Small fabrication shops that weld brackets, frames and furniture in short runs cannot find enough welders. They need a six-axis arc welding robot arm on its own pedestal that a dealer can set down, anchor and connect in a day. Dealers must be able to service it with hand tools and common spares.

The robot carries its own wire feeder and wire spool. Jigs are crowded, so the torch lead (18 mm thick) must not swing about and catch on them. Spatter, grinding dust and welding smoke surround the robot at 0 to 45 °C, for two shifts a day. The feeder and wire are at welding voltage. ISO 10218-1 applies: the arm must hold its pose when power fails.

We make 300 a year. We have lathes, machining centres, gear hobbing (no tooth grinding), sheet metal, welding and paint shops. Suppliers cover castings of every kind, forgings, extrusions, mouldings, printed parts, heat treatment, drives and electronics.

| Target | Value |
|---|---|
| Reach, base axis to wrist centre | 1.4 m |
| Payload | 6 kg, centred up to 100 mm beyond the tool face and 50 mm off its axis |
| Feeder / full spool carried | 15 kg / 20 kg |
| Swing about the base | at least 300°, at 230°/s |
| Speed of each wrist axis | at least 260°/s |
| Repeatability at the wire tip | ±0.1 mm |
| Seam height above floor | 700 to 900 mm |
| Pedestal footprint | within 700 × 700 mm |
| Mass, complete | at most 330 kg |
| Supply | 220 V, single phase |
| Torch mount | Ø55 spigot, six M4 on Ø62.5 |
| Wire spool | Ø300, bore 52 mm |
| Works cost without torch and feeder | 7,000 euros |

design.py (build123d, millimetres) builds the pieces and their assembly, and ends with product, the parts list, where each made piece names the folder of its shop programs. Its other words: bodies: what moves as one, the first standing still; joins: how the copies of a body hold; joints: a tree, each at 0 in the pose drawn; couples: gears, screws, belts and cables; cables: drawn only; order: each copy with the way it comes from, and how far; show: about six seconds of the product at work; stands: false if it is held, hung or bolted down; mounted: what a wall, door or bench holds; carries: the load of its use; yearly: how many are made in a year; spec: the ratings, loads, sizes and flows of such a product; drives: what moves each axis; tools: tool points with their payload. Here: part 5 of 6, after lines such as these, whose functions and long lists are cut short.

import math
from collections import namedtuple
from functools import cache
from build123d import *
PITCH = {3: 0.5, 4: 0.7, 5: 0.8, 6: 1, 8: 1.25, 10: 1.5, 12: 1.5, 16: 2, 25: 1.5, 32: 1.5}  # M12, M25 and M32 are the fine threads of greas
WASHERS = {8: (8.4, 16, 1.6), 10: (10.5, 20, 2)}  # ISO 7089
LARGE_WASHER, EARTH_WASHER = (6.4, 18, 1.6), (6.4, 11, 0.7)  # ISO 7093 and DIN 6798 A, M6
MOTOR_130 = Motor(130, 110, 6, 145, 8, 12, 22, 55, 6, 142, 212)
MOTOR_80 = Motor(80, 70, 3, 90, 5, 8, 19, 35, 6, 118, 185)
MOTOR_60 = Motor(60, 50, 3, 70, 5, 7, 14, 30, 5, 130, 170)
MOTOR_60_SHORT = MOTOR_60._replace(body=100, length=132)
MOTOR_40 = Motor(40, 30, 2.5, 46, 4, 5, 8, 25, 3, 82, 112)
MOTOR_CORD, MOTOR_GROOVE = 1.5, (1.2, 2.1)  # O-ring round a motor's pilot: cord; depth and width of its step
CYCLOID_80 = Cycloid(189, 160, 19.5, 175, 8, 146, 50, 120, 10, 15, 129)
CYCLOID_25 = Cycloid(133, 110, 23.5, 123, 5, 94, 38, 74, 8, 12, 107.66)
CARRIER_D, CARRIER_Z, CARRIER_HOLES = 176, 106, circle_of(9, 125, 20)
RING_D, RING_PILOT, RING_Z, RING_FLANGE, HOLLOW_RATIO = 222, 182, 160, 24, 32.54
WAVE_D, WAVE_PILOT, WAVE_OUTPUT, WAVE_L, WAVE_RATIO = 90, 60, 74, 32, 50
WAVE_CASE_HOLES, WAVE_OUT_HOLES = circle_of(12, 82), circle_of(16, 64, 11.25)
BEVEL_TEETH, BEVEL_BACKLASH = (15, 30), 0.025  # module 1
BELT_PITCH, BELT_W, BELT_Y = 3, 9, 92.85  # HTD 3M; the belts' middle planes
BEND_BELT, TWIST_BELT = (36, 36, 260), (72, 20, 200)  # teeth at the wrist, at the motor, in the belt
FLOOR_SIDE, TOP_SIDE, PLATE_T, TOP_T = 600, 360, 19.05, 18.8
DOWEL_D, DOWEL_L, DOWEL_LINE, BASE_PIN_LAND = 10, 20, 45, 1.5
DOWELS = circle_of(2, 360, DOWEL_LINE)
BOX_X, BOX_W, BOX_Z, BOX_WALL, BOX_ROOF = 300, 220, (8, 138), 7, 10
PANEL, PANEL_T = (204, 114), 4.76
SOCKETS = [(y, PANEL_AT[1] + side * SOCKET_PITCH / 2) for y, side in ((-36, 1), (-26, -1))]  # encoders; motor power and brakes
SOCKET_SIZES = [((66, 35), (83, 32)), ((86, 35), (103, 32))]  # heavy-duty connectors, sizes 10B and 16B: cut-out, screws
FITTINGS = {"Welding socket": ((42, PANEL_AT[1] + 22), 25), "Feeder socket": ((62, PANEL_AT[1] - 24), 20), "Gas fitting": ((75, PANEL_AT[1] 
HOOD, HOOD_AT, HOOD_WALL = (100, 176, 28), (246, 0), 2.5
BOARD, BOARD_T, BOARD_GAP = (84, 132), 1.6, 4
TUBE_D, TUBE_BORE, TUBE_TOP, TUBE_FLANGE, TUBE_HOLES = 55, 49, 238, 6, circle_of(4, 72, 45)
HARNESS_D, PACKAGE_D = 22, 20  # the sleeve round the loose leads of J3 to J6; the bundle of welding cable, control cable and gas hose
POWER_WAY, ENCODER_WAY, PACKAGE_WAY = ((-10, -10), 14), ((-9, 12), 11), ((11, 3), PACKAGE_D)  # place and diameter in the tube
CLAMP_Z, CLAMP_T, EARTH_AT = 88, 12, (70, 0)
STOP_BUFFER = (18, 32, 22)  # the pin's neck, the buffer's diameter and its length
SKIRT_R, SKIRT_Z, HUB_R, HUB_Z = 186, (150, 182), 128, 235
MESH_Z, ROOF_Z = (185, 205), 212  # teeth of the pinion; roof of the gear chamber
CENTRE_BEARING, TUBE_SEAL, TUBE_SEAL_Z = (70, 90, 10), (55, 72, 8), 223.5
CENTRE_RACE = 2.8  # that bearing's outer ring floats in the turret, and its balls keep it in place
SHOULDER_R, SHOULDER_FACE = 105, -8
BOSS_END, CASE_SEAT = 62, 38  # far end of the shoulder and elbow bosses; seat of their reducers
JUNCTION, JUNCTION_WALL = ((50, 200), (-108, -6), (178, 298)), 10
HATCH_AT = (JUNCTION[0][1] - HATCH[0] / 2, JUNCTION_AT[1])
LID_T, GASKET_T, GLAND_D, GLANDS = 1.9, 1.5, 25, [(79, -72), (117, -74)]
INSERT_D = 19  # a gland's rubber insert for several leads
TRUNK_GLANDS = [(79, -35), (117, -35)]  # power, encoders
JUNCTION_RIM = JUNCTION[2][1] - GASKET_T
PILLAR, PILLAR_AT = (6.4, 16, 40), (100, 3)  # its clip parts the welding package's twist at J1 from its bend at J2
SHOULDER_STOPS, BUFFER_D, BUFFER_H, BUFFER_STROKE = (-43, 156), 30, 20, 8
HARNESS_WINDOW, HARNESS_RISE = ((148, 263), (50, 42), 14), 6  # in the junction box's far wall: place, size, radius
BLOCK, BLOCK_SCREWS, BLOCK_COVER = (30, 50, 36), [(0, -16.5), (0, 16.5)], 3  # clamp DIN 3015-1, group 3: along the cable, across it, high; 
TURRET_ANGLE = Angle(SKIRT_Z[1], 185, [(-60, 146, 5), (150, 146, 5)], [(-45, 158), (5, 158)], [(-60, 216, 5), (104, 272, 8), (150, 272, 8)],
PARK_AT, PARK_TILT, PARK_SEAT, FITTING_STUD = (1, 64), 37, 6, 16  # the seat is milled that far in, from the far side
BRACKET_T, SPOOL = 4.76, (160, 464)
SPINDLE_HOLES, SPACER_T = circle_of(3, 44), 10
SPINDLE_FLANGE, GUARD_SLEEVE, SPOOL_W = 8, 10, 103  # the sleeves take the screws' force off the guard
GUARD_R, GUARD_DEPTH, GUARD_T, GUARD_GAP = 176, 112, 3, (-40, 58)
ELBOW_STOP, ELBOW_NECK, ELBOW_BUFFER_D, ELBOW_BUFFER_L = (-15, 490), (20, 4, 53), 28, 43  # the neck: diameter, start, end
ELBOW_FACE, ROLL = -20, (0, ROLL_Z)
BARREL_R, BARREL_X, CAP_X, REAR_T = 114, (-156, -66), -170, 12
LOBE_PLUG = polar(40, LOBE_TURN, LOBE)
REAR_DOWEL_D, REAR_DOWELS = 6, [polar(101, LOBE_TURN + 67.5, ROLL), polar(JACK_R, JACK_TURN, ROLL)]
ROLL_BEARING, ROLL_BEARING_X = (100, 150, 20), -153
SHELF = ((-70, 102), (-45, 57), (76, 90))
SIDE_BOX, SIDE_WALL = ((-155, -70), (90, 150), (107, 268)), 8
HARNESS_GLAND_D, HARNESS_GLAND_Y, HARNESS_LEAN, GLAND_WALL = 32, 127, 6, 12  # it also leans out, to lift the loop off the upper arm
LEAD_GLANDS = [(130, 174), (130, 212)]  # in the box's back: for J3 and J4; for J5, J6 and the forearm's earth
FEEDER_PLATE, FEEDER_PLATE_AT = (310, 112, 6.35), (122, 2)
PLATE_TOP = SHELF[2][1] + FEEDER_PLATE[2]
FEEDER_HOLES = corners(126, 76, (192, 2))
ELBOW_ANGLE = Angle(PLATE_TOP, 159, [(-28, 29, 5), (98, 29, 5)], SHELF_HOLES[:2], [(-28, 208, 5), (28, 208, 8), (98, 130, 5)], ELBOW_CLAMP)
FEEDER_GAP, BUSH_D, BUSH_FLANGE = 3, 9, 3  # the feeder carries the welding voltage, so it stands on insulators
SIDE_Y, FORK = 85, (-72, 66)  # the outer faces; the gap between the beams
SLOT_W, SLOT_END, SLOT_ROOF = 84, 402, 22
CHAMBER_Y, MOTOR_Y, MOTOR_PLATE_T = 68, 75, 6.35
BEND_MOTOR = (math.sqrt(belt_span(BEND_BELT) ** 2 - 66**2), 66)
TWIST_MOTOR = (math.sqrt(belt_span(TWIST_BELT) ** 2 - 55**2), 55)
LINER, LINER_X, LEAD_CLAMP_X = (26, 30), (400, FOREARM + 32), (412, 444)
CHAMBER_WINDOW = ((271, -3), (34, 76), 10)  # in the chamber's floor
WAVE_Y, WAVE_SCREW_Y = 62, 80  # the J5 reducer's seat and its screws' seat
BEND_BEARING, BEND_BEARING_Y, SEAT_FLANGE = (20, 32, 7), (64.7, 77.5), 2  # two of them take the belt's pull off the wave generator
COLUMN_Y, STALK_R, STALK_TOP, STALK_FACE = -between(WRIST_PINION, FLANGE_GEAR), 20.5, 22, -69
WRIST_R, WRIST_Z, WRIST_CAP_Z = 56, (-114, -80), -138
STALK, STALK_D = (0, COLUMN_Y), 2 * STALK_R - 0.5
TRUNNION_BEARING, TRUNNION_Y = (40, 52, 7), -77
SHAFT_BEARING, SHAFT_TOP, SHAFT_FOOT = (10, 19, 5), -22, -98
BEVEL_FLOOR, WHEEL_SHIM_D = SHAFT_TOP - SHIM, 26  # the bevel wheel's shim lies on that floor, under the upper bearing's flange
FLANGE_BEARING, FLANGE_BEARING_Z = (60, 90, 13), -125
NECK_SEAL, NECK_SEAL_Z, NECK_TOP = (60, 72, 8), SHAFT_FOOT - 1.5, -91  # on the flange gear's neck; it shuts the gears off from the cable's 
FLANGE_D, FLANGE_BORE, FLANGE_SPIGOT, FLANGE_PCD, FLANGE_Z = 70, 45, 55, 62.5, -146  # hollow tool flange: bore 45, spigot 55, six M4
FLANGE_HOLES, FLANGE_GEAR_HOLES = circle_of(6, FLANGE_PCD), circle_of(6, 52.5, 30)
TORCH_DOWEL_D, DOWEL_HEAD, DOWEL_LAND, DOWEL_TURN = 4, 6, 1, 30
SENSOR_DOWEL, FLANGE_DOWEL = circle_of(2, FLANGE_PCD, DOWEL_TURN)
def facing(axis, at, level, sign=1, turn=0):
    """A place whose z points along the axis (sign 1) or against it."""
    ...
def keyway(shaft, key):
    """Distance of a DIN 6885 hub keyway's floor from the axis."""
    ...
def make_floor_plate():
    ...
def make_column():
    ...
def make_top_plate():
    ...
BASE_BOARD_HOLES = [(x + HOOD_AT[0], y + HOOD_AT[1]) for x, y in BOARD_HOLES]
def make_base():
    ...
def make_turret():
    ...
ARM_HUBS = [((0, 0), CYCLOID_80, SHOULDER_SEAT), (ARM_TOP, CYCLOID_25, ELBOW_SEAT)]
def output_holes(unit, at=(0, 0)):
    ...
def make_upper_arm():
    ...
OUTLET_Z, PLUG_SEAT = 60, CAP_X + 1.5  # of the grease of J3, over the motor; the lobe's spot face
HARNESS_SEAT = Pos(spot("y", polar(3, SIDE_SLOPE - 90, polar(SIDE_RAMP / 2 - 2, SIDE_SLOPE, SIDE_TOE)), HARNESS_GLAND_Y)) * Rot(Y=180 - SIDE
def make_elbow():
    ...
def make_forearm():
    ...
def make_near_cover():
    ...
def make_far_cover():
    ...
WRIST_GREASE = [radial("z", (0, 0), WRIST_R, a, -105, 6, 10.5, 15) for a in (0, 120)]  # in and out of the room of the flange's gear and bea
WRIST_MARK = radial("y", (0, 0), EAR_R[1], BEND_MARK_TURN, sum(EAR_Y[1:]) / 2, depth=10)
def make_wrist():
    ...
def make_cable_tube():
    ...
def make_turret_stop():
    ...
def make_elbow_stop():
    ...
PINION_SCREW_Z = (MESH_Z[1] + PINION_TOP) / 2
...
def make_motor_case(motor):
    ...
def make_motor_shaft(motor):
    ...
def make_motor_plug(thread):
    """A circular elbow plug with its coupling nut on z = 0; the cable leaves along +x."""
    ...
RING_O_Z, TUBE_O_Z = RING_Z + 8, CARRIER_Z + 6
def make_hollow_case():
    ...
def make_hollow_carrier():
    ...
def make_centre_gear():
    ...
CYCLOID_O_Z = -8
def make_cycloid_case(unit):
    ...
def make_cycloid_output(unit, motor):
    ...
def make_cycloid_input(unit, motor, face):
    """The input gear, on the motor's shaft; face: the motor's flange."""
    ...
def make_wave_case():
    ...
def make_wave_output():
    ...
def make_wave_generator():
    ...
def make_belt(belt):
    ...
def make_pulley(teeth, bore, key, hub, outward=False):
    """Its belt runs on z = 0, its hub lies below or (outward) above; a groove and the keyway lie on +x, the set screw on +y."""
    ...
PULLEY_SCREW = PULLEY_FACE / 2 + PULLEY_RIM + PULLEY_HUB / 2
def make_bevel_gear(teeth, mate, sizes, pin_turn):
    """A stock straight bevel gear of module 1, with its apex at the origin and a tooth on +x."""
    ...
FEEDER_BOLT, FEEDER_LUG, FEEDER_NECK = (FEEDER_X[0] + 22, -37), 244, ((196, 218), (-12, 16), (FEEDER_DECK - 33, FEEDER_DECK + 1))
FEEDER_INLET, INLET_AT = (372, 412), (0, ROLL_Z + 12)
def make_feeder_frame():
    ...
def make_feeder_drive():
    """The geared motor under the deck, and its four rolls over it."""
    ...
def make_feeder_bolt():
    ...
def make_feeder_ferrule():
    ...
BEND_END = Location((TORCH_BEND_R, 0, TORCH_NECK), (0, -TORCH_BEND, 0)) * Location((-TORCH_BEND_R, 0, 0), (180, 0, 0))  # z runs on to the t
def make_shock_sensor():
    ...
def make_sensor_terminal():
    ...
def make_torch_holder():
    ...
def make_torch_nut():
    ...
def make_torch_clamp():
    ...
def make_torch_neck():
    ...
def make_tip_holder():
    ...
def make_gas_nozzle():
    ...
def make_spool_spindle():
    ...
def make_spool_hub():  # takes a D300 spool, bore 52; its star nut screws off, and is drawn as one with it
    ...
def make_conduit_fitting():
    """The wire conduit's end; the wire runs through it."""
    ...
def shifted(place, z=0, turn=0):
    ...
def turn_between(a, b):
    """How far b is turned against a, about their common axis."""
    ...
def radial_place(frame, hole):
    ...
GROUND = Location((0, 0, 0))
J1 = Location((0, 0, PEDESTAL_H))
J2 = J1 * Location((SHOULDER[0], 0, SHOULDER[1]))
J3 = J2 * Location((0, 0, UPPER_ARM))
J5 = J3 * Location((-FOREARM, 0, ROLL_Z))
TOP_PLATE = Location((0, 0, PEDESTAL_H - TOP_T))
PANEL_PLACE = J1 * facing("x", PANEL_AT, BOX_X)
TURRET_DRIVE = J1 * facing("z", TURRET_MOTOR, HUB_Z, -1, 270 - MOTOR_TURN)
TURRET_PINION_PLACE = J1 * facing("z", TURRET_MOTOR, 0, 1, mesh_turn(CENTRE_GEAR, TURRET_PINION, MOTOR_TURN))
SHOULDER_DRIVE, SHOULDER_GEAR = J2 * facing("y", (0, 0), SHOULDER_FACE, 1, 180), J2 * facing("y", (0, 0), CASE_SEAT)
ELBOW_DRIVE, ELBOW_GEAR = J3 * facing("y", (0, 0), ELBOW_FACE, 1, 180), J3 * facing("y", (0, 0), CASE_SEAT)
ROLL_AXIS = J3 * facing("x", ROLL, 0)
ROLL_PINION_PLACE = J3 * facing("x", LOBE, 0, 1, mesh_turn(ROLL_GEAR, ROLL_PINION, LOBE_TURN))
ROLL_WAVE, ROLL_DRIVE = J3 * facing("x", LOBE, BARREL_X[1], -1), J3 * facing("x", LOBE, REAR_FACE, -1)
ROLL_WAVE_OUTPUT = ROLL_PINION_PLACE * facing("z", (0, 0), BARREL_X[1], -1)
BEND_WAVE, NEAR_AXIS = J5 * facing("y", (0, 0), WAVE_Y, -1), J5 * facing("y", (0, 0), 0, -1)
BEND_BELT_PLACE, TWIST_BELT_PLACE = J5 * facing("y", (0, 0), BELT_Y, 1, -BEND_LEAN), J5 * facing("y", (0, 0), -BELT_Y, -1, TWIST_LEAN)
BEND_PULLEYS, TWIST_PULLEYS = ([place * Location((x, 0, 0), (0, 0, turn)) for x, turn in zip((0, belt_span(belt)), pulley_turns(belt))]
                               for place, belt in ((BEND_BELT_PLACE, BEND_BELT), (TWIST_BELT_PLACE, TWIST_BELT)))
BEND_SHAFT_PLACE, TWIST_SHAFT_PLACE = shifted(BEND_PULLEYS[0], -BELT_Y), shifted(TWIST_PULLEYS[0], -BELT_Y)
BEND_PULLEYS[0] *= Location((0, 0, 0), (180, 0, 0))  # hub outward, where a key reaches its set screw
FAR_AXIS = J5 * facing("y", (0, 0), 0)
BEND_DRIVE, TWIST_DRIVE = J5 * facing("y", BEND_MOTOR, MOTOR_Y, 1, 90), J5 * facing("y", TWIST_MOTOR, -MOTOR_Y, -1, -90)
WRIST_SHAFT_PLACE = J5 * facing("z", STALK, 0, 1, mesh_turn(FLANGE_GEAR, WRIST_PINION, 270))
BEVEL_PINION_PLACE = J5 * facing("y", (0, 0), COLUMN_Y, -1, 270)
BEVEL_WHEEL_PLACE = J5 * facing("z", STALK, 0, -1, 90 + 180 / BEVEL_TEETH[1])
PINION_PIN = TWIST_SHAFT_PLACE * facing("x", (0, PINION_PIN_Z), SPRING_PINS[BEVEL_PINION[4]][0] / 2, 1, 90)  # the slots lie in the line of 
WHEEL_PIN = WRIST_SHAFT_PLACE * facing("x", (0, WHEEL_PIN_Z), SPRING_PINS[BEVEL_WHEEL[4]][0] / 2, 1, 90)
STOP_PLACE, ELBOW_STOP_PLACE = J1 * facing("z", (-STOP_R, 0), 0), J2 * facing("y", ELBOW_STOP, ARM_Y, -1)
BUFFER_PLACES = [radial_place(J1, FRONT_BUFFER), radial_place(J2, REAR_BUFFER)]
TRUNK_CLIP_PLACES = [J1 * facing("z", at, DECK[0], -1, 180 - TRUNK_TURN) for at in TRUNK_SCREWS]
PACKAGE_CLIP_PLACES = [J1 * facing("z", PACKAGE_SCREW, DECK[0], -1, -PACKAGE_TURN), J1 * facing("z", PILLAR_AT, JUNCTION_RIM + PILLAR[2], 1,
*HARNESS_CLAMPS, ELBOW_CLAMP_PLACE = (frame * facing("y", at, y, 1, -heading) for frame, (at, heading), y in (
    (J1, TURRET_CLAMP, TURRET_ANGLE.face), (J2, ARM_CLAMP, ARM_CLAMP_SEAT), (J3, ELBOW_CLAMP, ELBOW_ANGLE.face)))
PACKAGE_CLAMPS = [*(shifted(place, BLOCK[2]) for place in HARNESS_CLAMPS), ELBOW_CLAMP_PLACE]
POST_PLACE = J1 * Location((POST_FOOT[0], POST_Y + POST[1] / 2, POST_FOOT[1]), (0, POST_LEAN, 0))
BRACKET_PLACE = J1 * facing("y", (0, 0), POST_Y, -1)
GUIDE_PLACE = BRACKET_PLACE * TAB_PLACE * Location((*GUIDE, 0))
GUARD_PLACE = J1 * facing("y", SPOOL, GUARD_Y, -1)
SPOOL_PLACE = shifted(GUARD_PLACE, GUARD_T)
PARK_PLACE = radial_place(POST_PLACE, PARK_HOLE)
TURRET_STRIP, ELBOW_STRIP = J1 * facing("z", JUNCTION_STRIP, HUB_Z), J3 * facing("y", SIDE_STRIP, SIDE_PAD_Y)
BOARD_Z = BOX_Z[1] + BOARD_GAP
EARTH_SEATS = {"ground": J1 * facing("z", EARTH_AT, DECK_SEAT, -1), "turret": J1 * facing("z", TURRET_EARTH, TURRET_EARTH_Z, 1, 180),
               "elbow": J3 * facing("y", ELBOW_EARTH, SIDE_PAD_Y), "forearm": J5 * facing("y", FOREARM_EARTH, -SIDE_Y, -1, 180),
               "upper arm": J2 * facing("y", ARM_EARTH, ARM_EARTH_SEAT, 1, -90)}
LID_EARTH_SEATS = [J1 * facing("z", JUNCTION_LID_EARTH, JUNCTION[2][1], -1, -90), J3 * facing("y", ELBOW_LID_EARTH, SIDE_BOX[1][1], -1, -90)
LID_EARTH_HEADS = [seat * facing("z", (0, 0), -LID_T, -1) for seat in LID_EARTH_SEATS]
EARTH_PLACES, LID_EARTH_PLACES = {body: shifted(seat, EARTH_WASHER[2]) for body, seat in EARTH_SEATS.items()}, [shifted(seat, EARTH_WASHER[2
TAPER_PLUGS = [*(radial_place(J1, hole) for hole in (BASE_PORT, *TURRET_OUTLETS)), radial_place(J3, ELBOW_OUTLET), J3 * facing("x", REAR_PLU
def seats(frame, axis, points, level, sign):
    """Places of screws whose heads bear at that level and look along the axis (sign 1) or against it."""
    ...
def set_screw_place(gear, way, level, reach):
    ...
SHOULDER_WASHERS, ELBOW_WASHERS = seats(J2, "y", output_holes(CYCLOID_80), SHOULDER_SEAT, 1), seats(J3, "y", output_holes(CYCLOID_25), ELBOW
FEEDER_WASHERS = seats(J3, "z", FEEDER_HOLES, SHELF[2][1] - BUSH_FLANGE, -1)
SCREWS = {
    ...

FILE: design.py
    "Wrist zero mark": ("wrist", 5, 6, [radial_place(J5, WRIST_MARK)]),
    "Wrist cap zero mark": ("wrist", 3, 5, seats(J5, "z", WRIST_CAP_MARK.points, WRIST_CAP_Z, -1)),
    "Flange gear screw": ("flange", 3, 35, seats(J5, "z", FLANGE_GEAR_HOLES, NECK_TOP, 1)),
    "Adaptor screw": ("flange", 4, 12, seats(J5, "z", FLANGE_HOLES, ADAPTOR_SEAT, -1)),
    "Sensor screw": ("flange", 5, 12, [shifted(radial_place(J5, hole), SENSOR_WALL) for hole in SENSOR_HOLES]),
    "Flange zero mark": ("flange", 3, 5, [radial_place(J5, FLANGE_MARK)]),
}
# Set screws, ISO 4026, with thread locker; in the hubs keys carry the torque, and these only keep them from sliding
SET_SCREWS = {
    "Pinion set screw": ("turret rotor", 6, 6, [set_screw_place(TURRET_PINION_PLACE, "x", PINION_SCREW_Z, keyway(MOTOR_130.shaft, MOTOR_130.key) - 0.3 + 6)]),
    "Bend pulley set screw": ("bend input", 4, 5, [set_screw_place(BEND_PULLEYS[0], "y", -PULLEY_SCREW, 7 + 5)]),
    "Bend motor set screw": ("bend rotor", 4, 5, [set_screw_place(BEND_PULLEYS[1], "y", -PULLEY_SCREW, 7 + 5)]),
    "Twist pulley set screw": ("twist input", 4, 6, [set_screw_place(TWIST_PULLEYS[0], "y", PULLEY_SCREW, 4 + 6)]),
    "Twist motor set screw": ("twist rotor", 4, 4, [set_screw_place(TWIST_PULLEYS[1], "y", -PULLEY_SCREW, 4 + 4)]),
    "Wrist grease screw": ("wrist", 6, 8, [radial_place(J5, hole) for hole in WRIST_GREASE]),
    "Mesh jack screw": ("elbow", 5, 10, [radial_place(J3, MESH_JACK)]),
}
FASTENERS = SCREWS | SET_SCREWS


def screws(name):
    _, m, length, places = FASTENERS[name]
    return [place * (make_cap_screw if name in SCREWS else make_set_screw)(m, length) for place in places]


def each(places, piece):
    return [place * piece for place in places]


def fitting_place(name):
    return J1 * facing("x", FITTINGS[name][0], BOX_X + PANEL_T)


def plug_places(k):
    z, top, _ = MOTOR_SOCKETS[k]
    return [TURRET_DRIVE * facing("y", (0, z), top, 1, PLUG_TURNS[0][k]), SHOULDER_DRIVE * facing("y", (0, z), top, 1, PLUG_TURNS[1][k])]


PLUG_TURNS = [(180, 180), (172, 200)]
GLAND_PLACES, TRUNK_GLAND_PLACES = (seats(J1, "z", points, JUNCTION_RIM, 1) for points in (GLANDS, TRUNK_GLANDS))

if __name__ == "__main__":
    assembly = Compound(children=[
        GROUND * make_floor_plate(),  # Floor plate-1
        shifted(GROUND, PLATE_T) * make_column(),  # Column-1
        TOP_PLATE * make_top_plate(),  # Top plate-1
        J1 * facing("z", DOWELS[0], -DOWEL_L / 2) * make_dowel(DOWEL_D, DOWEL_L),  # Base dowel-1
        J1 * facing("z", DOWELS[1], 0, 1, DOWEL_LINE) * make_diamond_pin(DOWEL_D, DOWEL_L / 2, DOWEL_L / 2, BASE_PIN_LAND),  # Base diamond pin-1
        J1 * make_base(),  # Base-1
        STOP_PLACE * make_turret_stop(),  # Turret stop-1
        shifted(STOP_PLACE, SKIRT_Z[0]) * make_bush(STOP_BUFFER[0] - 0.4, *STOP_BUFFER[1:]),  # Turret buffer-1
        J1 * make_cable_tube(),  # Cable tube-1
        shifted(J1, CLAMP_Z) * make_cable_clamp(),  # Cable clamp-1
        TRUNK_CLIP_PLACES[0] * make_clip(POWER_WAY[1]),  # Power clip-1
        TRUNK_CLIP_PLACES[1] * make_clip(ENCODER_WAY[1]),  # Encoder clip-1
        *each(PACKAGE_CLIP_PLACES, make_clip(PACKAGE_D)),  # Package clip
        shifted(J1, TUBE_TOP) * make_tube_guard(),  # Tube guard-1
        *each([*EARTH_SEATS.values(), *LID_EARTH_SEATS, *LID_EARTH_HEADS], make_serrated_washer()),  # Earth washer
        *each([*EARTH_PLACES.values(), *LID_EARTH_PLACES], make_ring_terminal()),  # Earth terminal
        *each([shifted(place, 1) for place in LID_EARTH_PLACES], make_earth_nut()),  # Earth nut
        PANEL_PLACE * make_connector_plate(),  # Connector plate-1
        J1 * facing("x", SOCKETS[0], BOX_X + PANEL_T) * make_multipole_socket(*SOCKET_SIZES[0]),  # Encoder socket-1
        J1 * facing("x", SOCKETS[1], BOX_X + PANEL_T) * make_multipole_socket(*SOCKET_SIZES[1]),  # Power socket-1
        fitting_place("Welding socket") * make_fitting(25, 32, 22, 30, 13),  # Welding socket-1
        fitting_place("Feeder socket") * make_fitting(20, 24, 14, 16, 12),  # Feeder socket-1
        fitting_place("Gas fitting") * make_fitting(12, 17, 20, 22, 6),  # Gas fitting-1
        shifted(fitting_place("Welding socket"), -PANEL_T) * make_lock_nut(25),  # Welding socket nut-1
        shifted(fitting_place("Feeder socket"), -PANEL_T) * make_lock_nut(20),  # Feeder socket nut-1
        shifted(fitting_place("Gas fitting"), -PANEL_T) * make_lock_nut(12),  # Gas fitting nut-1
        *each(seats(J1, "z", BASE_BOARD_HOLES, BOX_Z[1], 1), make_bush(3.2, 6, BOARD_GAP)),  # Board spacer
        J1 * facing("z", HOOD_AT, BOARD_Z) * make_battery_board(),  # Battery board-1
        J1 * facing("z", HOOD_AT, BOX_Z[1]) * make_battery_hood(),  # Battery hood-1

        J1 * make_turret(),  # Turret-1
        J1 * make_hollow_carrier(),  # Turret reducer carrier-1
        J1 * make_hollow_case(),  # Turret reducer case-1
        J1 * make_centre_gear(),  # Centre gear-1
        shifted(J1, RING_O_Z) * make_o_ring(RING_PILOT - 2 * O_GROOVE[0]),  # Turret O-ring-1
        shifted(J1, TUBE_O_Z) * make_o_ring(TUBE_D - 0.3),  # Tube O-ring-1
        shifted(J1, ROOF_Z) * make_ball_ring(CENTRE_BEARING, False, race=CENTRE_RACE),  # Centre bearing inner ring-1
        shifted(J1, ROOF_Z) * make_ball_ring(CENTRE_BEARING, True, race=CENTRE_RACE),  # Centre bearing outer ring-1
        J1 * facing("z", (0, 0), TUBE_SEAL_Z + TUBE_SEAL[2], -1) * make_lip_seal(TUBE_SEAL),  # Tube seal-1
        TURRET_PINION_PLACE * make_turret_pinion(),  # Turret pinion-1
        *each([TURRET_DRIVE, SHOULDER_DRIVE], make_motor_case(MOTOR_130)),  # Large motor
        *each([TURRET_PINION_PLACE * facing("z", (0, 0), HUB_Z, -1), SHOULDER_DRIVE], make_motor_shaft(MOTOR_130)),  # Large motor shaft
        *each(plug_places(0), make_motor_plug(MOTOR_SOCKETS[0][2])),  # Power plug
        *each(plug_places(1), make_motor_plug(MOTOR_SOCKETS[1][2])),  # Encoder plug
        *each([shifted(drive, MOTOR_GROOVE[0] / 2) for drive in (TURRET_DRIVE, SHOULDER_DRIVE)], make_o_ring(MOTOR_130.pilot, MOTOR_CORD)),  # Large motor O-ring
        *each(TAPER_PLUGS, make_taper_plug()),  # Taper plug
        J1 * facing("y", HARNESS_WINDOW[0], JUNCTION[1][1] + 1, -1) * make_junction_grommet(),  # Junction grommet-1
        J1 * facing("z", HATCH_AT, JUNCTION_RIM) * make_junction_gasket(),  # Junction gasket-1
        J1 * facing("z", HATCH_AT, JUNCTION[2][1]) * make_junction_lid(),  # Junction lid-1
        *each(GLAND_PLACES, make_gland(GLAND_D, INSERT_D)),  # Cable gland
        *each(TRUNK_GLAND_PLACES, make_gland(GLAND_D, 17)),  # Trunk gland
        *each(BUFFER_PLACES, make_buffer(BUFFER_D, BUFFER_H, 8, 12)),  # Shoulder buffer
        J1 * facing("z", PILLAR_AT, JUNCTION_RIM) * make_bush(*PILLAR),  # Clip pillar-1
        shifted(J1, TURRET_ANGLE.level) * make_turret_bracket(),  # Turret bracket-1
        *each(HARNESS_CLAMPS, make_block_clamp(HARNESS_D)),  # Harness clamp
        *each(PACKAGE_CLAMPS, make_block_clamp(PACKAGE_D)),  # Package clamp
        *each([shifted(place, BLOCK[2]) for place in PACKAGE_CLAMPS], make_clamp_cover()),  # Clamp cover

        POST_PLACE * make_spool_post(),  # Spool post-1
        BRACKET_PLACE * make_spool_bracket(),  # Spool bracket-1
        shifted(GUIDE_PLACE, -GUIDE_PLATE_T) * make_guide_plate(),  # Guide plate-1
        shifted(GUIDE_PLACE, BRACKET_T) * make_wire_guide(),  # Wire guide-1
        shifted(GUIDE_PLACE, -GUIDE_PLATE_T) * make_lock_nut(GLAND_D),  # Guide nut-1
        *each(seats(GUARD_PLACE, "z", SPINDLE_HOLES, 0, 1), make_bush(6.4, GUARD_SLEEVE, GUARD_T)),  # Guard sleeve
        shifted(GUARD_PLACE, -SPACER_T) * make_spool_spacer(),  # Spool spacer-1
        GUARD_PLACE * make_guard_back(),  # Guard back-1
        shifted(SPOOL_PLACE, 0, GUARD_GAP[1]) * make_guard_band(),  # Guard band-1

        SPOOL_PLACE * make_spool_spindle(),  # Spool spindle-1
        SPOOL_PLACE * make_spool_hub(),  # Spool hub-1
        PARK_PLACE * make_conduit_fitting(),  # Conduit fitting-1

        SHOULDER_GEAR * make_cycloid_case(CYCLOID_80),  # Shoulder reducer case-1
        SHOULDER_GEAR * make_cycloid_output(CYCLOID_80, MOTOR_130),  # Shoulder reducer output-1
        shifted(SHOULDER_GEAR, 0, 180) * make_cycloid_input(CYCLOID_80, MOTOR_130, SHOULDER_FACE),  # Shoulder input gear-1
        shifted(SHOULDER_GEAR, CYCLOID_O_Z) * make_o_ring(CYCLOID_80.pilot - 2 * O_GROOVE[0]),  # Shoulder O-ring-1
        J2 * make_upper_arm(),  # Upper arm-1
        *each([J2 * facing("y", at, seat) for at, _, seat in ARM_HUBS], make_grease_plug()),  # Grease plug
        *each([J2 * facing("y", at, CASE_SEAT + gear.face - O_GROOVE[0] / 2) for at, gear, _ in ARM_HUBS], make_o_ring(FACE_RING)),  # Output O-ring
        *each(SHOULDER_WASHERS, make_bush(*WASHERS[10])),  # Shoulder washer
        *each(ELBOW_WASHERS, make_bush(*WASHERS[8])),  # Elbow washer
        ELBOW_STOP_PLACE * make_elbow_stop(),  # Elbow stop-1
        shifted(ELBOW_STOP_PLACE, ELBOW_NECK[1]) * make_bush(ELBOW_NECK[0] - 0.4, ELBOW_BUFFER_D, ELBOW_BUFFER_L),  # Elbow buffer-1

        J3 * make_elbow(),  # Elbow-1
        ELBOW_GEAR * make_cycloid_case(CYCLOID_25),  # Elbow reducer case-1
        ELBOW_GEAR * make_cycloid_output(CYCLOID_25, MOTOR_80),  # Elbow reducer output-1
        shifted(ELBOW_GEAR, 0, 180) * make_cycloid_input(CYCLOID_25, MOTOR_80, ELBOW_FACE),  # Elbow input gear-1
        shifted(ELBOW_GEAR, CYCLOID_O_Z) * make_o_ring(CYCLOID_25.pilot - 2 * O_GROOVE[0]),  # Elbow O-ring-1
        ELBOW_DRIVE * make_motor_case(MOTOR_80),  # Elbow motor-1
        ELBOW_DRIVE * make_motor_shaft(MOTOR_80),  # Elbow motor shaft-1
        shifted(ELBOW_DRIVE, MOTOR_GROOVE[0] / 2) * make_o_ring(MOTOR_80.pilot, MOTOR_CORD),  # Elbow motor O-ring-1
        J3 * facing("x", LOBE_PLUG, PLUG_SEAT, -1) * make_grease_plug(),  # Grease plug-3
        J3 * HARNESS_SEAT * make_gland(HARNESS_GLAND_D, HARNESS_D),  # Harness gland-1
        *each([J3 * facing("x", at, BARREL_X[1], 1, 30) for at in LEAD_GLANDS], make_gland(GLAND_D, INSERT_D)),  # Lead gland
        J3 * facing("y", (0, 0), SIDE_BOX[1][1], -1) * make_elbow_gasket(),  # Elbow gasket-1
        J3 * facing("y", (0, 0), SIDE_BOX[1][1] + LID_T, -1) * make_elbow_lid(),  # Elbow lid-1
        shifted(J3, ELBOW_ANGLE.level) * make_elbow_bracket(),  # Elbow bracket-1
        *each([TURRET_STRIP, ELBOW_STRIP], make_terminal_strip()),  # Terminal strip

        ROLL_AXIS * make_roll_cap(),  # Roll cap-1
        shifted(ROLL_AXIS, ROLL_SEAL_X) * make_lip_seal(ROLL_SEAL),  # Roll seal-1
        shifted(ROLL_AXIS, ROLL_BEARING_X) * make_roller_ring(ROLL_BEARING, False),  # Roll bearing inner ring-1
        shifted(ROLL_AXIS, ROLL_BEARING_X) * make_roller_ring(ROLL_BEARING, True),  # Roll bearing outer ring-1
        ROLL_AXIS * make_roll_shaft(),  # Roll shaft-1
        ROLL_AXIS * make_roll_sleeve(),  # Roll sleeve-1
        ROLL_AXIS * make_roll_gear(),  # Roll gear-1
        ROLL_PINION_PLACE * make_roll_pinion(),  # Roll pinion-1
        J3 * make_rear_plate(),  # Rear plate-1
        *each(seats(J3, "x", REAR_DOWELS, BARREL_X[1] - 8, 1), make_dowel(REAR_DOWEL_D, 18)),  # Rear plate dowel
        ROLL_AXIS * facing("z", (0, 0), REAR_FACE, -1) * make_lip_seal(TUBE_SEAL),  # Tube seal-2
        *each([ROLL_WAVE, BEND_WAVE], make_wave_case()),  # Strain wave case
        *each([ROLL_WAVE_OUTPUT, BEND_WAVE], make_wave_output()),  # Strain wave output
        *each([ROLL_WAVE, BEND_SHAFT_PLACE * facing("z", (0, 0), WAVE_Y, -1)], make_wave_generator()),  # Wave generator
        ROLL_DRIVE * make_motor_case(MOTOR_60),  # Roll motor-1
        ROLL_DRIVE * make_motor_shaft(MOTOR_60),  # Roll motor shaft-1
        shifted(ROLL_DRIVE, MOTOR_GROOVE[0] / 2) * make_o_ring(MOTOR_60.pilot, MOTOR_CORD),  # Roll motor O-ring-1

        J3 * facing("z", FEEDER_PLATE_AT, SHELF[2][1]) * make_feeder_plate(),  # Feeder plate-1
        *each(seats(J3, "z", FEEDER_HOLES, PLATE_TOP, 1), make_bush(BUSH_D + 0.2, 20, FEEDER_GAP)),  # Insulating washer
        *each(seats(J3, "z", FEEDER_HOLES, SHELF[2][1], 1), make_insulating_bush()),  # Insulating bush
        *each(FEEDER_WASHERS, make_bush(*LARGE_WASHER)),  # Feeder washer
        J3 * make_feeder_frame(),  # Feeder frame-1
        J3 * make_feeder_drive(),  # Feeder drive-1
        J3 * facing("z", FEEDER_BOLT, FEEDER_LUG) * make_feeder_bolt(),  # Feeder clamp bolt-1
        J3 * facing("x", INLET_AT, FEEDER_INLET[0]) * make_feeder_ferrule(),  # Feeder ferrule-1

        J5 * make_forearm(),  # Forearm-1
        J5 * Location((0, -SIDE_Y, 0)) * make_near_cover(),  # Near cover-1
        J5 * Location((0, SIDE_Y, 0)) * make_far_cover(),  # Far cover-1
        *each([J5 * facing("x", (0, 0), x) for x in LEAD_CLAMP_X], make_lead_clamp()),  # Lead clamp
        J5 * facing("x", (0, 0), LINER_X[0]) * make_bush(*LINER, LINER_X[1] - LINER_X[0]),  # Torch liner-1
        J5 * facing("z", CHAMBER_WINDOW[0], SLOT_ROOF + 1) * make_chamber_grommet(),  # Chamber grommet-1
        BEND_DRIVE * make_motor_case(MOTOR_60_SHORT),  # Bend motor-1
        shifted(BEND_PULLEYS[1], MOTOR_Y - BELT_Y) * make_motor_shaft(MOTOR_60_SHORT),  # Bend motor shaft-1
        J5 * facing("y", BEND_MOTOR, MOTOR_Y) * make_bend_motor_plate(),  # Bend motor plate-1
        *each(BEND_PULLEYS, make_pulley(BEND_BELT[0], MOTOR_60.shaft, MOTOR_60.key, 24)),  # Bend pulley
        BEND_BELT_PLACE * make_belt(BEND_BELT),  # Bend belt-1
        BEND_SHAFT_PLACE * make_bend_shaft(),  # Bend shaft-1
        *each([BEND_SHAFT_PLACE * Location((seat.end, *seat.at)) for seat in BEND_SHAFT_CUTS], make_key(KEY)),  # Key
        FAR_AXIS * make_bearing_seat(),  # Bearing seat-1
        *each([shifted(FAR_AXIS, y) for y in BEND_BEARING_Y], make_ball_ring(BEND_BEARING, False)),  # Bend bearing inner ring
        *each([shifted(FAR_AXIS, y) for y in BEND_BEARING_Y], make_ball_ring(BEND_BEARING, True)),  # Bend bearing outer ring
        TWIST_DRIVE * make_motor_case(MOTOR_40),  # Twist motor-1
        shifted(TWIST_PULLEYS[1], MOTOR_Y - BELT_Y) * make_motor_shaft(MOTOR_40),  # Twist motor shaft-1
        J5 * facing("y", TWIST_MOTOR, -MOTOR_Y, -1) * make_twist_motor_plate(),  # Twist motor plate-1
        TWIST_PULLEYS[0] * make_pulley(TWIST_BELT[0], SMALL_BEARING[0], SMALL_KEY[0], 22, True),  # Twist pulley-1
        TWIST_PULLEYS[1] * make_pulley(TWIST_BELT[1], MOTOR_40.shaft, MOTOR_40.key, 16),  # Twist motor pulley-1
        TWIST_BELT_PLACE * make_belt(TWIST_BELT),  # Twist belt-1

        J5 * make_wrist(),  # Wrist-1
        NEAR_AXIS * make_trunnion(),  # Trunnion-1
        shifted(NEAR_AXIS, -TRUNNION_Y) * make_ball_ring(TRUNNION_BEARING, False),  # Trunnion bearing inner ring-1
        shifted(NEAR_AXIS, -TRUNNION_Y) * make_ball_ring(TRUNNION_BEARING, True),  # Trunnion bearing outer ring-1
        TWIST_SHAFT_PLACE * make_twist_shaft(),  # Twist shaft-1
        TWIST_SHAFT_PLACE * Location((TWIST_SHAFT_CUTS[0].end, 0, SMALL_KEY_Y)) * make_key(SMALL_KEY),  # Small key-1
        *each([shifted(NEAR_AXIS, z) for z in SMALL_BEARING_Z], make_ball_ring(SMALL_BEARING, False)),  # Small bearing inner ring
        *each([shifted(NEAR_AXIS, z) for z in SMALL_BEARING_Z], make_ball_ring(SMALL_BEARING, True)),  # Small bearing outer ring
        BEVEL_PINION_PLACE * make_bevel_gear(*BEVEL_TEETH, BEVEL_PINION, turn_between(BEVEL_PINION_PLACE, TWIST_SHAFT_PLACE)),  # Bevel pinion-1
        PINION_PIN * make_spring_pin(BEVEL_PINION[4]),  # Pinion pin-1
        shifted(NEAR_AXIS, PINION_SHIM_Z) * make_shim(PINION_SHIM_BORE, SMALL_BEARING[1]),  # Pinion shim-1
        BEVEL_WHEEL_PLACE * make_bevel_gear(*BEVEL_TEETH[::-1], BEVEL_WHEEL, turn_between(BEVEL_WHEEL_PLACE, WRIST_SHAFT_PLACE)),  # Bevel wheel-1
        WHEEL_PIN * make_spring_pin(BEVEL_WHEEL[4]),  # Wheel pin-1
        J5 * facing("z", STALK, BEVEL_FLOOR) * make_shim(SHAFT_BEARING[1], WHEEL_SHIM_D),  # Wheel shim-1
        WRIST_SHAFT_PLACE * make_wrist_shaft(),  # Wrist shaft-1
        J5 * facing("z", STALK, SHAFT_FOOT) * make_ball_ring(SHAFT_BEARING, False),  # Lower bearing inner ring-1
        J5 * facing("z", STALK, SHAFT_FOOT) * make_ball_ring(SHAFT_BEARING, True),  # Lower bearing outer ring-1
        J5 * facing("z", STALK, 0) * make_bearing_spacer(),  # Bearing spacer-1
        J5 * facing("z", STALK, SPACER_Z[1]) * make_ball_ring(SHAFT_BEARING, False),  # Upper bearing inner ring-1
        J5 * facing("z", STALK, SPACER_Z[1]) * make_ball_ring(SHAFT_BEARING, True, 21),  # Upper bearing outer ring-1
        J5 * facing("z", STALK, STALK_TOP - 7) * make_end_seal(),  # End seal-1
        J5 * make_wrist_cap(),  # Wrist cap-1
        shifted(J5, FLANGE_SEAL_Z) * make_lip_seal(FLANGE_SEAL),  # Flange seal-1
        J5 * facing("z", (0, 0), NECK_SEAL_Z + NECK_SEAL[2], -1) * make_lip_seal(NECK_SEAL),  # Neck seal-1
        shifted(J5, FLANGE_BEARING_Z) * make_roller_ring(FLANGE_BEARING, False),  # Flange bearing inner ring-1
        shifted(J5, FLANGE_BEARING_Z) * make_roller_ring(FLANGE_BEARING, True),  # Flange bearing outer ring-1
        J5 * make_flange_gear(),  # Flange gear-1
        J5 * make_tool_flange(),  # Tool flange-1

        J5 * make_torch_adaptor(),  # Torch adaptor-1
        J5 * facing("z", SENSOR_DOWEL, ADAPTOR_Z, -1, -DOWEL_TURN) * make_diamond_pin(),  # Torch dowel-1
        J5 * facing("z", FLANGE_DOWEL, FLANGE_Z, 1, DOWEL_TURN) * make_diamond_pin(),  # Torch dowel-2
        J5 * make_setting_ring(),  # Setting ring-1
        J5 * make_shock_sensor(),  # Shock sensor-1
        J5 * make_sensor_terminal(),  # Sensor terminal-1
        J5 * make_torch_holder(),  # Torch holder-1
        J5 * make_torch_nut(),  # Torch nut-1
        J5 * make_torch_clamp(),  # Torch clamp-1
        J5 * make_torch_neck(),  # Torch neck-1
        J5 * BEND_END * make_tip_holder(),  # Tip holder-1
        J5 * BEND_END * make_gas_nozzle(),  # Gas nozzle-1

        *screws("Base screw"),  # Base screw
        *screws("Carrier screw"),  # Carrier screw
        *screws("Tube screw"),  # Tube screw
        *screws("Base earth screw"),  # Base earth screw
        *screws("Trunk clip screw"),  # Trunk clip screw
        *screws("Panel screw"),  # Panel screw
        *screws("Socket screw"),  # Socket screw
        *screws("Board screw"),  # Board screw
        *screws("Hood screw"),  # Hood screw
        *screws("Base zero mark"),  # Base zero mark
        *screws("Ring screw"),  # Ring screw
        *screws("Turret motor screw"),  # Turret motor screw
        *screws("Shoulder case screw"),  # Shoulder case screw
        *screws("Shoulder motor screw"),  # Shoulder motor screw
        *screws("Junction lid screw"),  # Junction lid screw
        *screws("Turret strip screw"),  # Turret strip screw
        *screws("Pillar screw"),  # Pillar screw
        *screws("Turret bracket screw"),  # Turret bracket screw
        *screws("Turret clamp screw"),  # Turret clamp screw
        *screws("Post screw"),  # Post screw
        *screws("Bracket screw"),  # Bracket screw
        *screws("Spindle screw"),  # Spindle screw
        *screws("Turret earth screw"),  # Turret earth screw
        *screws("Junction lid earth screw"),  # Junction lid earth screw
        *screws("Turret zero mark"),  # Turret zero mark
        *screws("Shoulder gear screw"),  # Shoulder gear screw
        *screws("Elbow gear screw"),  # Elbow gear screw
        *screws("Shoulder output screw"),  # Shoulder output screw
        *screws("Elbow output screw"),  # Elbow output screw
        *screws("Arm earth screw"),  # Arm earth screw
        *screws("Arm clamp screw"),  # Arm clamp screw
        *screws("Arm zero mark"),  # Arm zero mark
        *screws("Elbow case screw"),  # Elbow case screw
        *screws("Elbow motor screw"),  # Elbow motor screw
        *screws("Roll cap screw"),  # Roll cap screw
        *screws("Roll reducer screw"),  # Roll reducer screw
        *screws("Roll motor screw"),  # Roll motor screw
        *screws("Rear plate screw"),  # Rear plate screw
        *screws("Elbow lid screw"),  # Elbow lid screw
        *screws("Shelf screw"),  # Shelf screw
        *screws("Elbow bracket screw"),  # Elbow bracket screw
        *screws("Elbow clamp screw"),  # Elbow clamp screw
        *screws("Feeder screw"),  # Feeder screw
        *screws("Elbow strip screw"),  # Elbow strip screw
        *screws("Elbow earth screw"),  # Elbow earth screw
        *screws("Elbow lid earth screw"),  # Elbow lid earth screw
        *screws("Elbow zero mark"),  # Elbow zero mark
        *screws("Barrel screw"),  # Barrel screw
        *screws("Cap zero mark"),  # Cap zero mark
        *screws("Roll pinion screw"),  # Roll pinion screw
        *screws("Roll generator screw"),  # Roll generator screw
        *screws("Bend generator screw"),  # Bend generator screw
        *screws("Roll gear screw"),  # Roll gear screw
        *screws("Forearm screw"),  # Forearm screw
        *screws("Bend reducer screw"),  # Bend reducer screw
        *screws("Bend motor screw"),  # Bend motor screw
        *screws("Twist motor screw"),  # Twist motor screw
        *screws("Bend plate screw"),  # Bend plate screw
        *screws("Twist plate screw"),  # Twist plate screw
        *screws("Near cover screw"),  # Near cover screw
        *screws("Far cover screw"),  # Far cover screw
        *screws("Forearm earth screw"),  # Forearm earth screw
        *screws("Forearm zero mark"),  # Forearm zero mark
        *screws("Hub screw"),  # Hub screw
        *screws("Ear screw"),  # Ear screw
        *screws("Trunnion screw"),  # Trunnion screw
        *screws("Wrist cap screw"),  # Wrist cap screw
        *screws("Bevel grease screw"),  # Bevel grease screw
        *screws("Wrist zero mark"),  # Wrist zero mark
        *screws("Wrist cap zero mark"),  # Wrist cap zero mark
        *screws("Flange gear screw"),  # Flange gear screw
        *screws("Adaptor screw"),  # Adaptor screw
        *screws("Sensor screw"),  # Sensor screw
        *screws("Flange zero mark"),  # Flange zero mark
        *screws("Pinion set screw"),  # Pinion set screw
        *screws("Bend pulley set screw"),  # Bend pulley set screw
        *screws("Bend motor set screw"),  # Bend motor set screw
        *screws("Twist pulley set screw"),  # Twist pulley set screw
        *screws("Twist motor set screw"),  # Twist motor set screw
        *screws("Wrist grease screw"),  # Wrist grease screw
        *screws("Mesh jack screw"),  # Mesh jack screw
    ])


# ================================================================ product
def copies(name, count):
    return [f"{name}-{k + 1}" for k in range(count)]


def fasteners(name):
    return copies(name, len(FASTENERS[name][3]))


def point(frame, *at):
    return [round(v, 3) for v in (frame * Location(at or (0, 0, 0))).position]


def way(place):
    return [round(v, 5) for v in Plane(place).z_dir]


def thread(m, start, end, male=False, pitch=None):
    return {"male": male, "d": m, "pitch": pitch or PITCH.get(m, 1.5), "from": list(start), "to": list(end)}


def tapped(points, m, z, depth):
    return [thread(m, (x, y, z), (x, y, z + depth)) for x, y in points]


def made(name, material, finish, **more):
    return {name: {"folder": name.lower().replace(" ", "_"), "material": material, "finish": finish, **more}}


def unit(title, parts):
    """The parts of one bought unit: name: (material, finish, grams, threads)."""
    return {name: {"bought": title, "material": p[0], "finish": p[1], "grams": p[2], **({"threads": p[3]} if len(p) > 3 else {})} for name, p in parts.items()}


def bought(name, title, *part):
    return unit(title, {name: part})


def bearing(name, title, grams):
    return unit(title, {f"{name} inner ring": ("bearing steel", "bright steel", round(grams * 0.45)), f"{name} outer ring": ("bearing steel", "bright steel", round(grams * 0.55))})


def servo(name, title, grams, motor, threads=None):
    case = ("aluminium", "black paint", round(grams * 0.75))
    end = [tapped([(0, 0)], END_THREAD[motor.shaft], motor.reach, -END_DEPTH)] if motor.shaft in END_THREAD else []
    return unit(f"AC servo motor {title}, with shaft seal, 24 V brake, thermal protector and 17-bit absolute encoder", {name: (*case, threads) if threads else case, f"{name} shaft": ("alloy steel", "bright steel", round(grams * 0.25), *end)})


def cycloid(name, title, gear, grams):
    holes = tapped([(x, -z) for x, z in output_holes(gear)], gear.out_screw, gear.face, -2 * gear.out_screw)
    return unit(f"cycloidal reducer {title}, {gear.ratio} to 1, with main bearings, their seal and input gear", {
        f"{name} reducer case": ("alloy steel", "grey steel", round(grams * 0.33)), f"{name} reducer output": ("alloy steel", "bright steel", round(grams * 0.62), holes), f"{name} input gear": ("alloy steel", "bright steel", round(grams * 0.05))})


def pulley_thread(side, bore, hub):
    return [thread(4, (0, bore / 2, side * PULLEY_SCREW), (0, hub / 2, side * PULLEY_SCREW))]


def fitting(name, title, d, into, finish, grams, material="brass"):
    return bought(name, title, material, finish, grams, [thread(d, (0, 0, 0), (0, 0, -into), True)])


def lock_nut(name, d):
    return bought(name, f"panel lock nut M{d}x1.5", "brass", "nickel", round(d * 0.45), [thread(d, (0, 0, 0), (0, 0, -5))])


def o_ring(name, bore, cord=O_CORD):
    return {f"{name} O-ring": {"bought": f"ORING {bore:g}x{cord:g}", "material": "rubber NBR"}}


RED, BLACK, GLOSS_BLACK = "#e62a22 paint", "#1c1c1e paint", "#242426 paint"
PAINTED_SCREWS = ("Roll cap screw", "Barrel screw", "Hub screw")
PIECES = {
    **made("Floor plate", "mild steel S235", BLACK), **made("Column", "mild steel S235", BLACK), **made("Top plate", "mild steel S235", BLACK),
    **made("Base", "cast iron", BLACK), **made("Turret", "ductile iron", RED), **made("Upper arm", "aluminium A356", RED), **made("Elbow", "aluminium A356", RED),
    **made("Forearm", "aluminium A356", RED), **made("Wrist", "aluminium A356", RED), **made("Near cover", "aluminium A356", GLOSS_BLACK), **made("Far cover", "aluminium A356", GLOSS_BLACK),
    **made("Roll cap", "aluminium 6061-T6", RED), **made("Rear plate", "aluminium 6061-T6", BLACK), **made("Wrist cap", "aluminium 6061-T6", BLACK),
    **made("Cable tube", "aluminium 6061-T6", "aluminium"), **made("Roll sleeve", "aluminium 6061-T6", "aluminium"), **made("Bearing spacer", "aluminium 6061-T6", "aluminium"),
    **made("Bearing seat", "aluminium 6061-T6", "aluminium"),
    **made("Turret pinion", "alloy steel 42CrMo4", "bright steel"), **made("Roll pinion", "alloy steel 42CrMo4", "bright steel"), **made("Roll gear", "alloy steel 42CrMo4", "bright steel"),
    **made("Flange gear", "alloy steel 42CrMo4", "bright steel"), **made("Wrist shaft", "alloy steel 42CrMo4", "bright steel"),
    **made("Roll shaft", "steel C45", "bright steel"), **made("Bend shaft", "steel C45", "bright steel"), **made("Twist shaft", "alloy steel 42CrMo4", "bright steel"),
    **made("Trunnion", "steel C45", "bright steel"), **made("Tool flange", "steel C45", "blackened steel"),
    **made("Torch adaptor", "aluminium 6061-T6", BLACK), **made("Setting ring", "brass C360", "brass"),
    **made("Connector plate", "mild steel S235", BLACK), **made("Junction lid", "mild steel S235", RED), **made("Elbow lid", "mild steel S235", RED), **made("Feeder plate", "mild steel S235", BLACK),
    **made("Bend motor plate", "mild steel S235", "zinc steel"), **made("Twist motor plate", "mild steel S235", "zinc steel"),
    **made("Spool post", "mild steel S235", BLACK), **made("Spool bracket", "mild steel S235", BLACK), **made("Spool spacer", "aluminium 6061-T6", BLACK),
    **made("Wire guide", "acetal (POM)", "#a5361a plastic", threads=[thread(GLAND_D, (0, 0, GUIDE_THREAD[0]), (0, 0, GUIDE_THREAD[1]), True)]), **made("Guide plate", "acetal (POM)", "#c8501e plastic"),
    **made("Guard back", "PC", "clear"), **made("Guard band", "PC", "clear"),
    **made("Cable clamp", "rubber NBR", "black rubber"), **made("Lead clamp", "rubber NBR", "black rubber"),
    **made("Junction grommet", "rubber NBR", "black rubber"), **made("Turret bracket", "mild steel S235", BLACK), **made("Elbow bracket", "mild steel S235", BLACK),
    **made("Battery hood", "ABS", "black plastic"), **made("Battery board", "FR4", "green plastic"),
    **made("Junction gasket", "rubber NBR", "black rubber"), **made("Elbow gasket", "rubber NBR", "black rubber"), **made("Chamber grommet", "rubber NBR", "black rubber"),
    **made("Turret stop", "steel C45", "blackened steel"), **made("Elbow stop", "steel C45", "blackened steel"),

    **servo("Large motor", "130 flange, 2 kW, 7.7 N m at 10 A, 47 V per 1000 rpm, to 4500 rpm, 220 V", 8200, MOTOR_130, [thread(d, (0, top, z), (0, top + 14, z), True) for z, top, d in MOTOR_SOCKETS]),
    **servo("Elbow motor", "80 flange, 1 kW, 3.18 N m, to 6000 rpm, 220 V", 3800, MOTOR_80), **servo("Roll motor", "60 flange, 400 W, 1.27 N m, to 5000 rpm, 220 V", 1800, MOTOR_60),
    **servo("Bend motor", "60 flange, 200 W, 0.64 N m, to 5000 rpm, 220 V", 1400, MOTOR_60_SHORT), **servo("Twist motor", "40 flange, 100 W, 0.32 N m, to 5000 rpm, 220 V", 700, MOTOR_40),
    **bought("Power plug", "circular elbow plug M28, keyed, 7 poles, 25 A", "aluminium", "#2e322a paint", 130, [thread(MOTOR_SOCKETS[0][2], (0, 0, 0), (0, 0, 14))]),
    **bought("Encoder plug", "circular elbow plug M24, keyed, 10 poles, 5 A", "aluminium", "#2e322a paint", 90, [thread(MOTOR_SOCKETS[1][2], (0, 0, 0), (0, 0, 14))]),
    **unit(f"cycloidal reducer 50C, hollow, 490 N m, {HOLLOW_RATIO} to 1, with main bearings, their seal and centre gear", {
        "Turret reducer case": ("alloy steel", "grey steel", 5600), "Turret reducer carrier": ("alloy steel", "bright steel", 8000, tapped(CARRIER_HOLES, 10, CARRIER_Z, 18)), "Centre gear": ("alloy steel", "bright steel", 2600)}),
    **cycloid("Shoulder", "80N, 784 N m", CYCLOID_80, 7900), **cycloid("Elbow", "25N, 245 N m", CYCLOID_25, 4100),
    **unit(f"strain wave reducer, sealed unit 20, {WAVE_RATIO} to 1, 25 N m, with crossed roller bearing", {
        "Strain wave case": ("alloy steel", "grey steel", 520, tapped(WAVE_CASE_HOLES, 4, 0, 10)), "Strain wave output": ("bearing steel", "bright steel", 330, tapped(WAVE_OUT_HOLES, 3, WAVE_L, -8)), "Wave generator": ("alloy steel", "bright steel", 90)}),
    # The ball bearings of the wrist are sealed on both sides and greased for life.
    **bearing("Centre bearing", "thin section ball bearing 61814, 70 x 90 x 10", 140), **bearing("Trunnion bearing", "thin section bearing 40 x 52 x 7, radial, 3.4 kN", 34),
    **bearing("Roll bearing", "crossed roller bearing 100 x 150 x 20, split outer ring, 50.9 kN", 1450), **bearing("Flange bearing", "crossed roller bearing 60 x 90 x 13, split outer ring, 24.3 kN", 300),
    **bearing("Bend bearing", "BEARING 6804", 18), **bearing("Small bearing", "BEARING 698", 7), **bearing("Lower bearing", "BEARING 6800", 6), **bearing("Upper bearing", "flanged ball bearing F6800, 10 x 19 x 5", 6),
    **bought("Tube seal", "rotary shaft seal 55 x 72 x 8", "rubber NBR", "black rubber", 20), **bought("Roll seal", "rotary shaft seal 110 x 130 x 12", "rubber NBR", "black rubber", 60),
    **bought("Flange seal", "rotary shaft seal 70 x 82 x 7", "rubber NBR", "black rubber", 16), **bought("Neck seal", "rotary shaft seal 60 x 72 x 8", "rubber NBR", "black rubber", 14),
    **bought("End seal", "end cover seal 32 x 7", "rubber NBR", "black rubber", 8),
    **o_ring("Turret", RING_PILOT - 4), **o_ring("Shoulder", CYCLOID_80.pilot - 4), **o_ring("Elbow", CYCLOID_25.pilot - 4), **o_ring("Tube", TUBE_D), **o_ring("Output", FACE_RING),
    **o_ring("Large motor", MOTOR_130.pilot, MOTOR_CORD), **o_ring("Elbow motor", MOTOR_80.pilot, MOTOR_CORD), **o_ring("Roll motor", MOTOR_60.pilot, MOTOR_CORD),
    # J1 to J4, and both gear rooms of J6, each have two plugs: grease is pumped in at one until it leaves by the other.
    # Both bearing caps, rear plate, roll shaft, trunnion, the J1 carrier, the belt covers and the screws that pass through them are closed with flange sealant, which is not drawn
    **bought("Taper plug", "grease plug, tapered thread M12x1.5, hexagon socket 6", "steel", "blackened steel", 7, [thread(12, (0, 0, 0), (0, 0, -10), True)]),
    **bought("Grease plug", "screw plug DIN908 M12x1.5 with sealing ring", "steel", "blackened steel", 14, [thread(12, (0, 0, 0), (0, 0, -12), True)]),
    **bought("Shoulder buffer", "polyurethane bump stop 30 x 20 with steel stud M8", "TPU", "black rubber", 27, [thread(8, (0, 0, 0), (0, 0, -12), True)]),
    **bought("Turret buffer", "polyurethane buffer sleeve 17.6 x 32 x 22, 90 Shore A", "TPU", "black rubber", 15), **bought("Elbow buffer", "polyurethane buffer sleeve 19.6 x 28 x 43, 90 Shore A", "TPU", "black rubber", 16),
    **bought("Clip pillar", "spacer sleeve 6.4 x 16 x 40", "steel", "blackened steel", 53), **bought("Guard sleeve", "spacer sleeve 6.4 x 10 x 3", "steel", "zinc steel", 1.1),
    **bought("Insulating washer", "insulating washer 9.2 x 20 x 3", "phenolic laminate", "brown plastic", 1), **bought("Insulating bush", "insulating collar bush for M6, 9 x 8.5, collar 22 x 3", "phenolic laminate", "brown plastic", 1.8),
    "Bend belt": {"bought": "timing belt round-tooth 3 mm, 9 wide, endless, 780 long, 260 teeth", "material": "rubber", "finish": "black rubber", "grams": 16, "flexible": True},

    "Twist belt": {"bought": "timing belt round-tooth 3 mm, 9 wide, endless, 600 long, 200 teeth", "material": "rubber", "finish": "black rubber", "grams": 12, "flexible": True},
    **bought("Bend pulley", "timing pulley HTD 3M, 36 teeth, 9 mm belt, bore 14, keyway", "aluminium", "aluminium", 32, pulley_thread(-1, 14, 24)),
    **bought("Twist pulley", "timing pulley HTD 3M, 72 teeth, 9 mm belt, bore 8, keyway, counterbored", "aluminium", "aluminium", 115, pulley_thread(1, 8, 22)),
    **bought("Twist motor pulley", "timing pulley HTD 3M, 20 teeth, 9 mm belt, bore 8, keyway", "aluminium", "aluminium", 10, pulley_thread(-1, 8, 16)),
    **bought("Bevel pinion", "bevel gear module 1, 15 teeth, bore 6, pin hole, hardened teeth", "alloy steel", "bright steel", 9),
    **bought("Bevel wheel", "bevel gear module 1, 30 teeth, bore 8, pin hole, hardened teeth", "alloy steel", "bright steel", 30),
    **bought("Pinion shim", "shim washer DIN 988, 13 x 19 x 0.3, thickness picked to suit", "steel", "bright steel", 0.34), **bought("Wheel shim", "shim washer DIN 988, 19 x 26 x 0.3, thickness picked to suit", "steel", "bright steel", 0.57),
    **bought("Key", "parallel key DIN 6885 A, 5 x 5 x 16", "steel", "bright steel", 3), **bought("Small key", "parallel key DIN 6885 A, 2 x 2 x 10", "steel", "bright steel", 0.3),
    "Pinion pin": {"bought": "slotted spring pin ISO 8752 2 x 10, heavy duty, 2.82 kN", "material": "spring steel", "finish": "oiled spring steel", "grams": 0.146, "flexible": True},
    "Wheel pin": {"bought": "slotted spring pin ISO 8752 3 x 16, heavy duty, 6.32 kN", "material": "spring steel", "finish": "oiled spring steel", "grams": 0.528, "flexible": True},
    "Shoulder washer": {"bought": "ISO7089 M10"}, "Elbow washer": {"bought": "ISO7089 M8"},
    **bought("Feeder washer", "large or penny washer ISO7093 M6, 18 x 1.6", "steel", "zinc steel", 2.8), **bought("Earth washer", "serrated lock washer DIN 6798 A, 6.4 x 11 x 0.7", "spring steel", "zinc steel", 0.3),
    "Earth nut": {"bought": "ISO4032 M6"}, "Base dowel": {"bought": "ISO2338 10x20"}, "Rear plate dowel": {"bought": "ISO2338 6x18"},
    **bought("Base diamond pin", "diamond locating pin, hardened, shank 10 p6 x 10, head 9.97 x 10", "steel", "bright steel", 10),
    **bought("Torch dowel", "diamond locating pin, hardened, shank 4 p6 x 9, head 3.97 x 6", "steel", "bright steel", 1.2),
    **bought("Torch liner", "polyamide tube 30 x 2, 267 long", "PA6", "black plastic", 53),
    **bought("Board spacer", "spacer sleeve 3.2 x 6 x 4", "aluminium", "aluminium", 0.22),
    **bought("Encoder socket", "heavy-duty connector, bulkhead housing 10B with keyed insert of 42 poles, 10 A", "aluminium", "grey paint", 150),
    **bought("Power socket", "heavy-duty connector, bulkhead housing 16B with keyed insert: earth, 6 poles of 40 A and 36 of 10 A, 250 V", "aluminium", "grey paint", 210),
    **fitting("Welding socket", "welding current panel socket 35-50, insulated, 400 A", 25, 30, "black plastic", 110), **fitting("Feeder socket", "circular panel socket M20, keyed, 8 poles, 5 A", 20, 16, "nickel", 25),
    **fitting("Gas fitting", "bulkhead push-in union for 6 mm tube", 12, 22, "nickel", 25), **fitting("Cable gland", "cable gland M25x1.5 with an insert for two cables", GLAND_D, 9, "black plastic", 18, "PA6"),
    **fitting("Trunk gland", "cable gland M25x1.5 with strain relief, for 9 to 17 mm", GLAND_D, 9, "black plastic", 18, "PA6"),
    **fitting("Lead gland", "cable gland M25x1.5 with strain relief and an insert for five leads", GLAND_D, 9, "black plastic", 18, "PA6"),
    **fitting("Harness gland", "cable gland M32x1.5 with strain relief, for 18 to 25 mm", HARNESS_GLAND_D, 10, "black plastic", 32, "PA6"),
    **lock_nut("Welding socket nut", 25), **lock_nut("Feeder socket nut", 20), **lock_nut("Gas fitting nut", 12), **lock_nut("Guide nut", GLAND_D),
    **bought("Terminal strip", "plug-in terminal strip, finger-safe, 12 ways in 5 tiers, 300 V 24 A", "PA6 V0", "grey plastic", 70),
    **bought("Earth terminal", "crimp ring lug, hole 6.4, for 4 to 6 mm2", "copper", "tin", 2),
    **bought("Conduit fitting", "end fitting for wire conduit, hollow stud M10", "brass", "brass", 48, [thread(10, (0, 0, 0), (0, 0, -FITTING_STUD), True)]),
    **bought("Harness clamp", "hose clamp body DIN 3015-1, group 3, for 22 mm, two halves", "PP", "black plastic", 25),
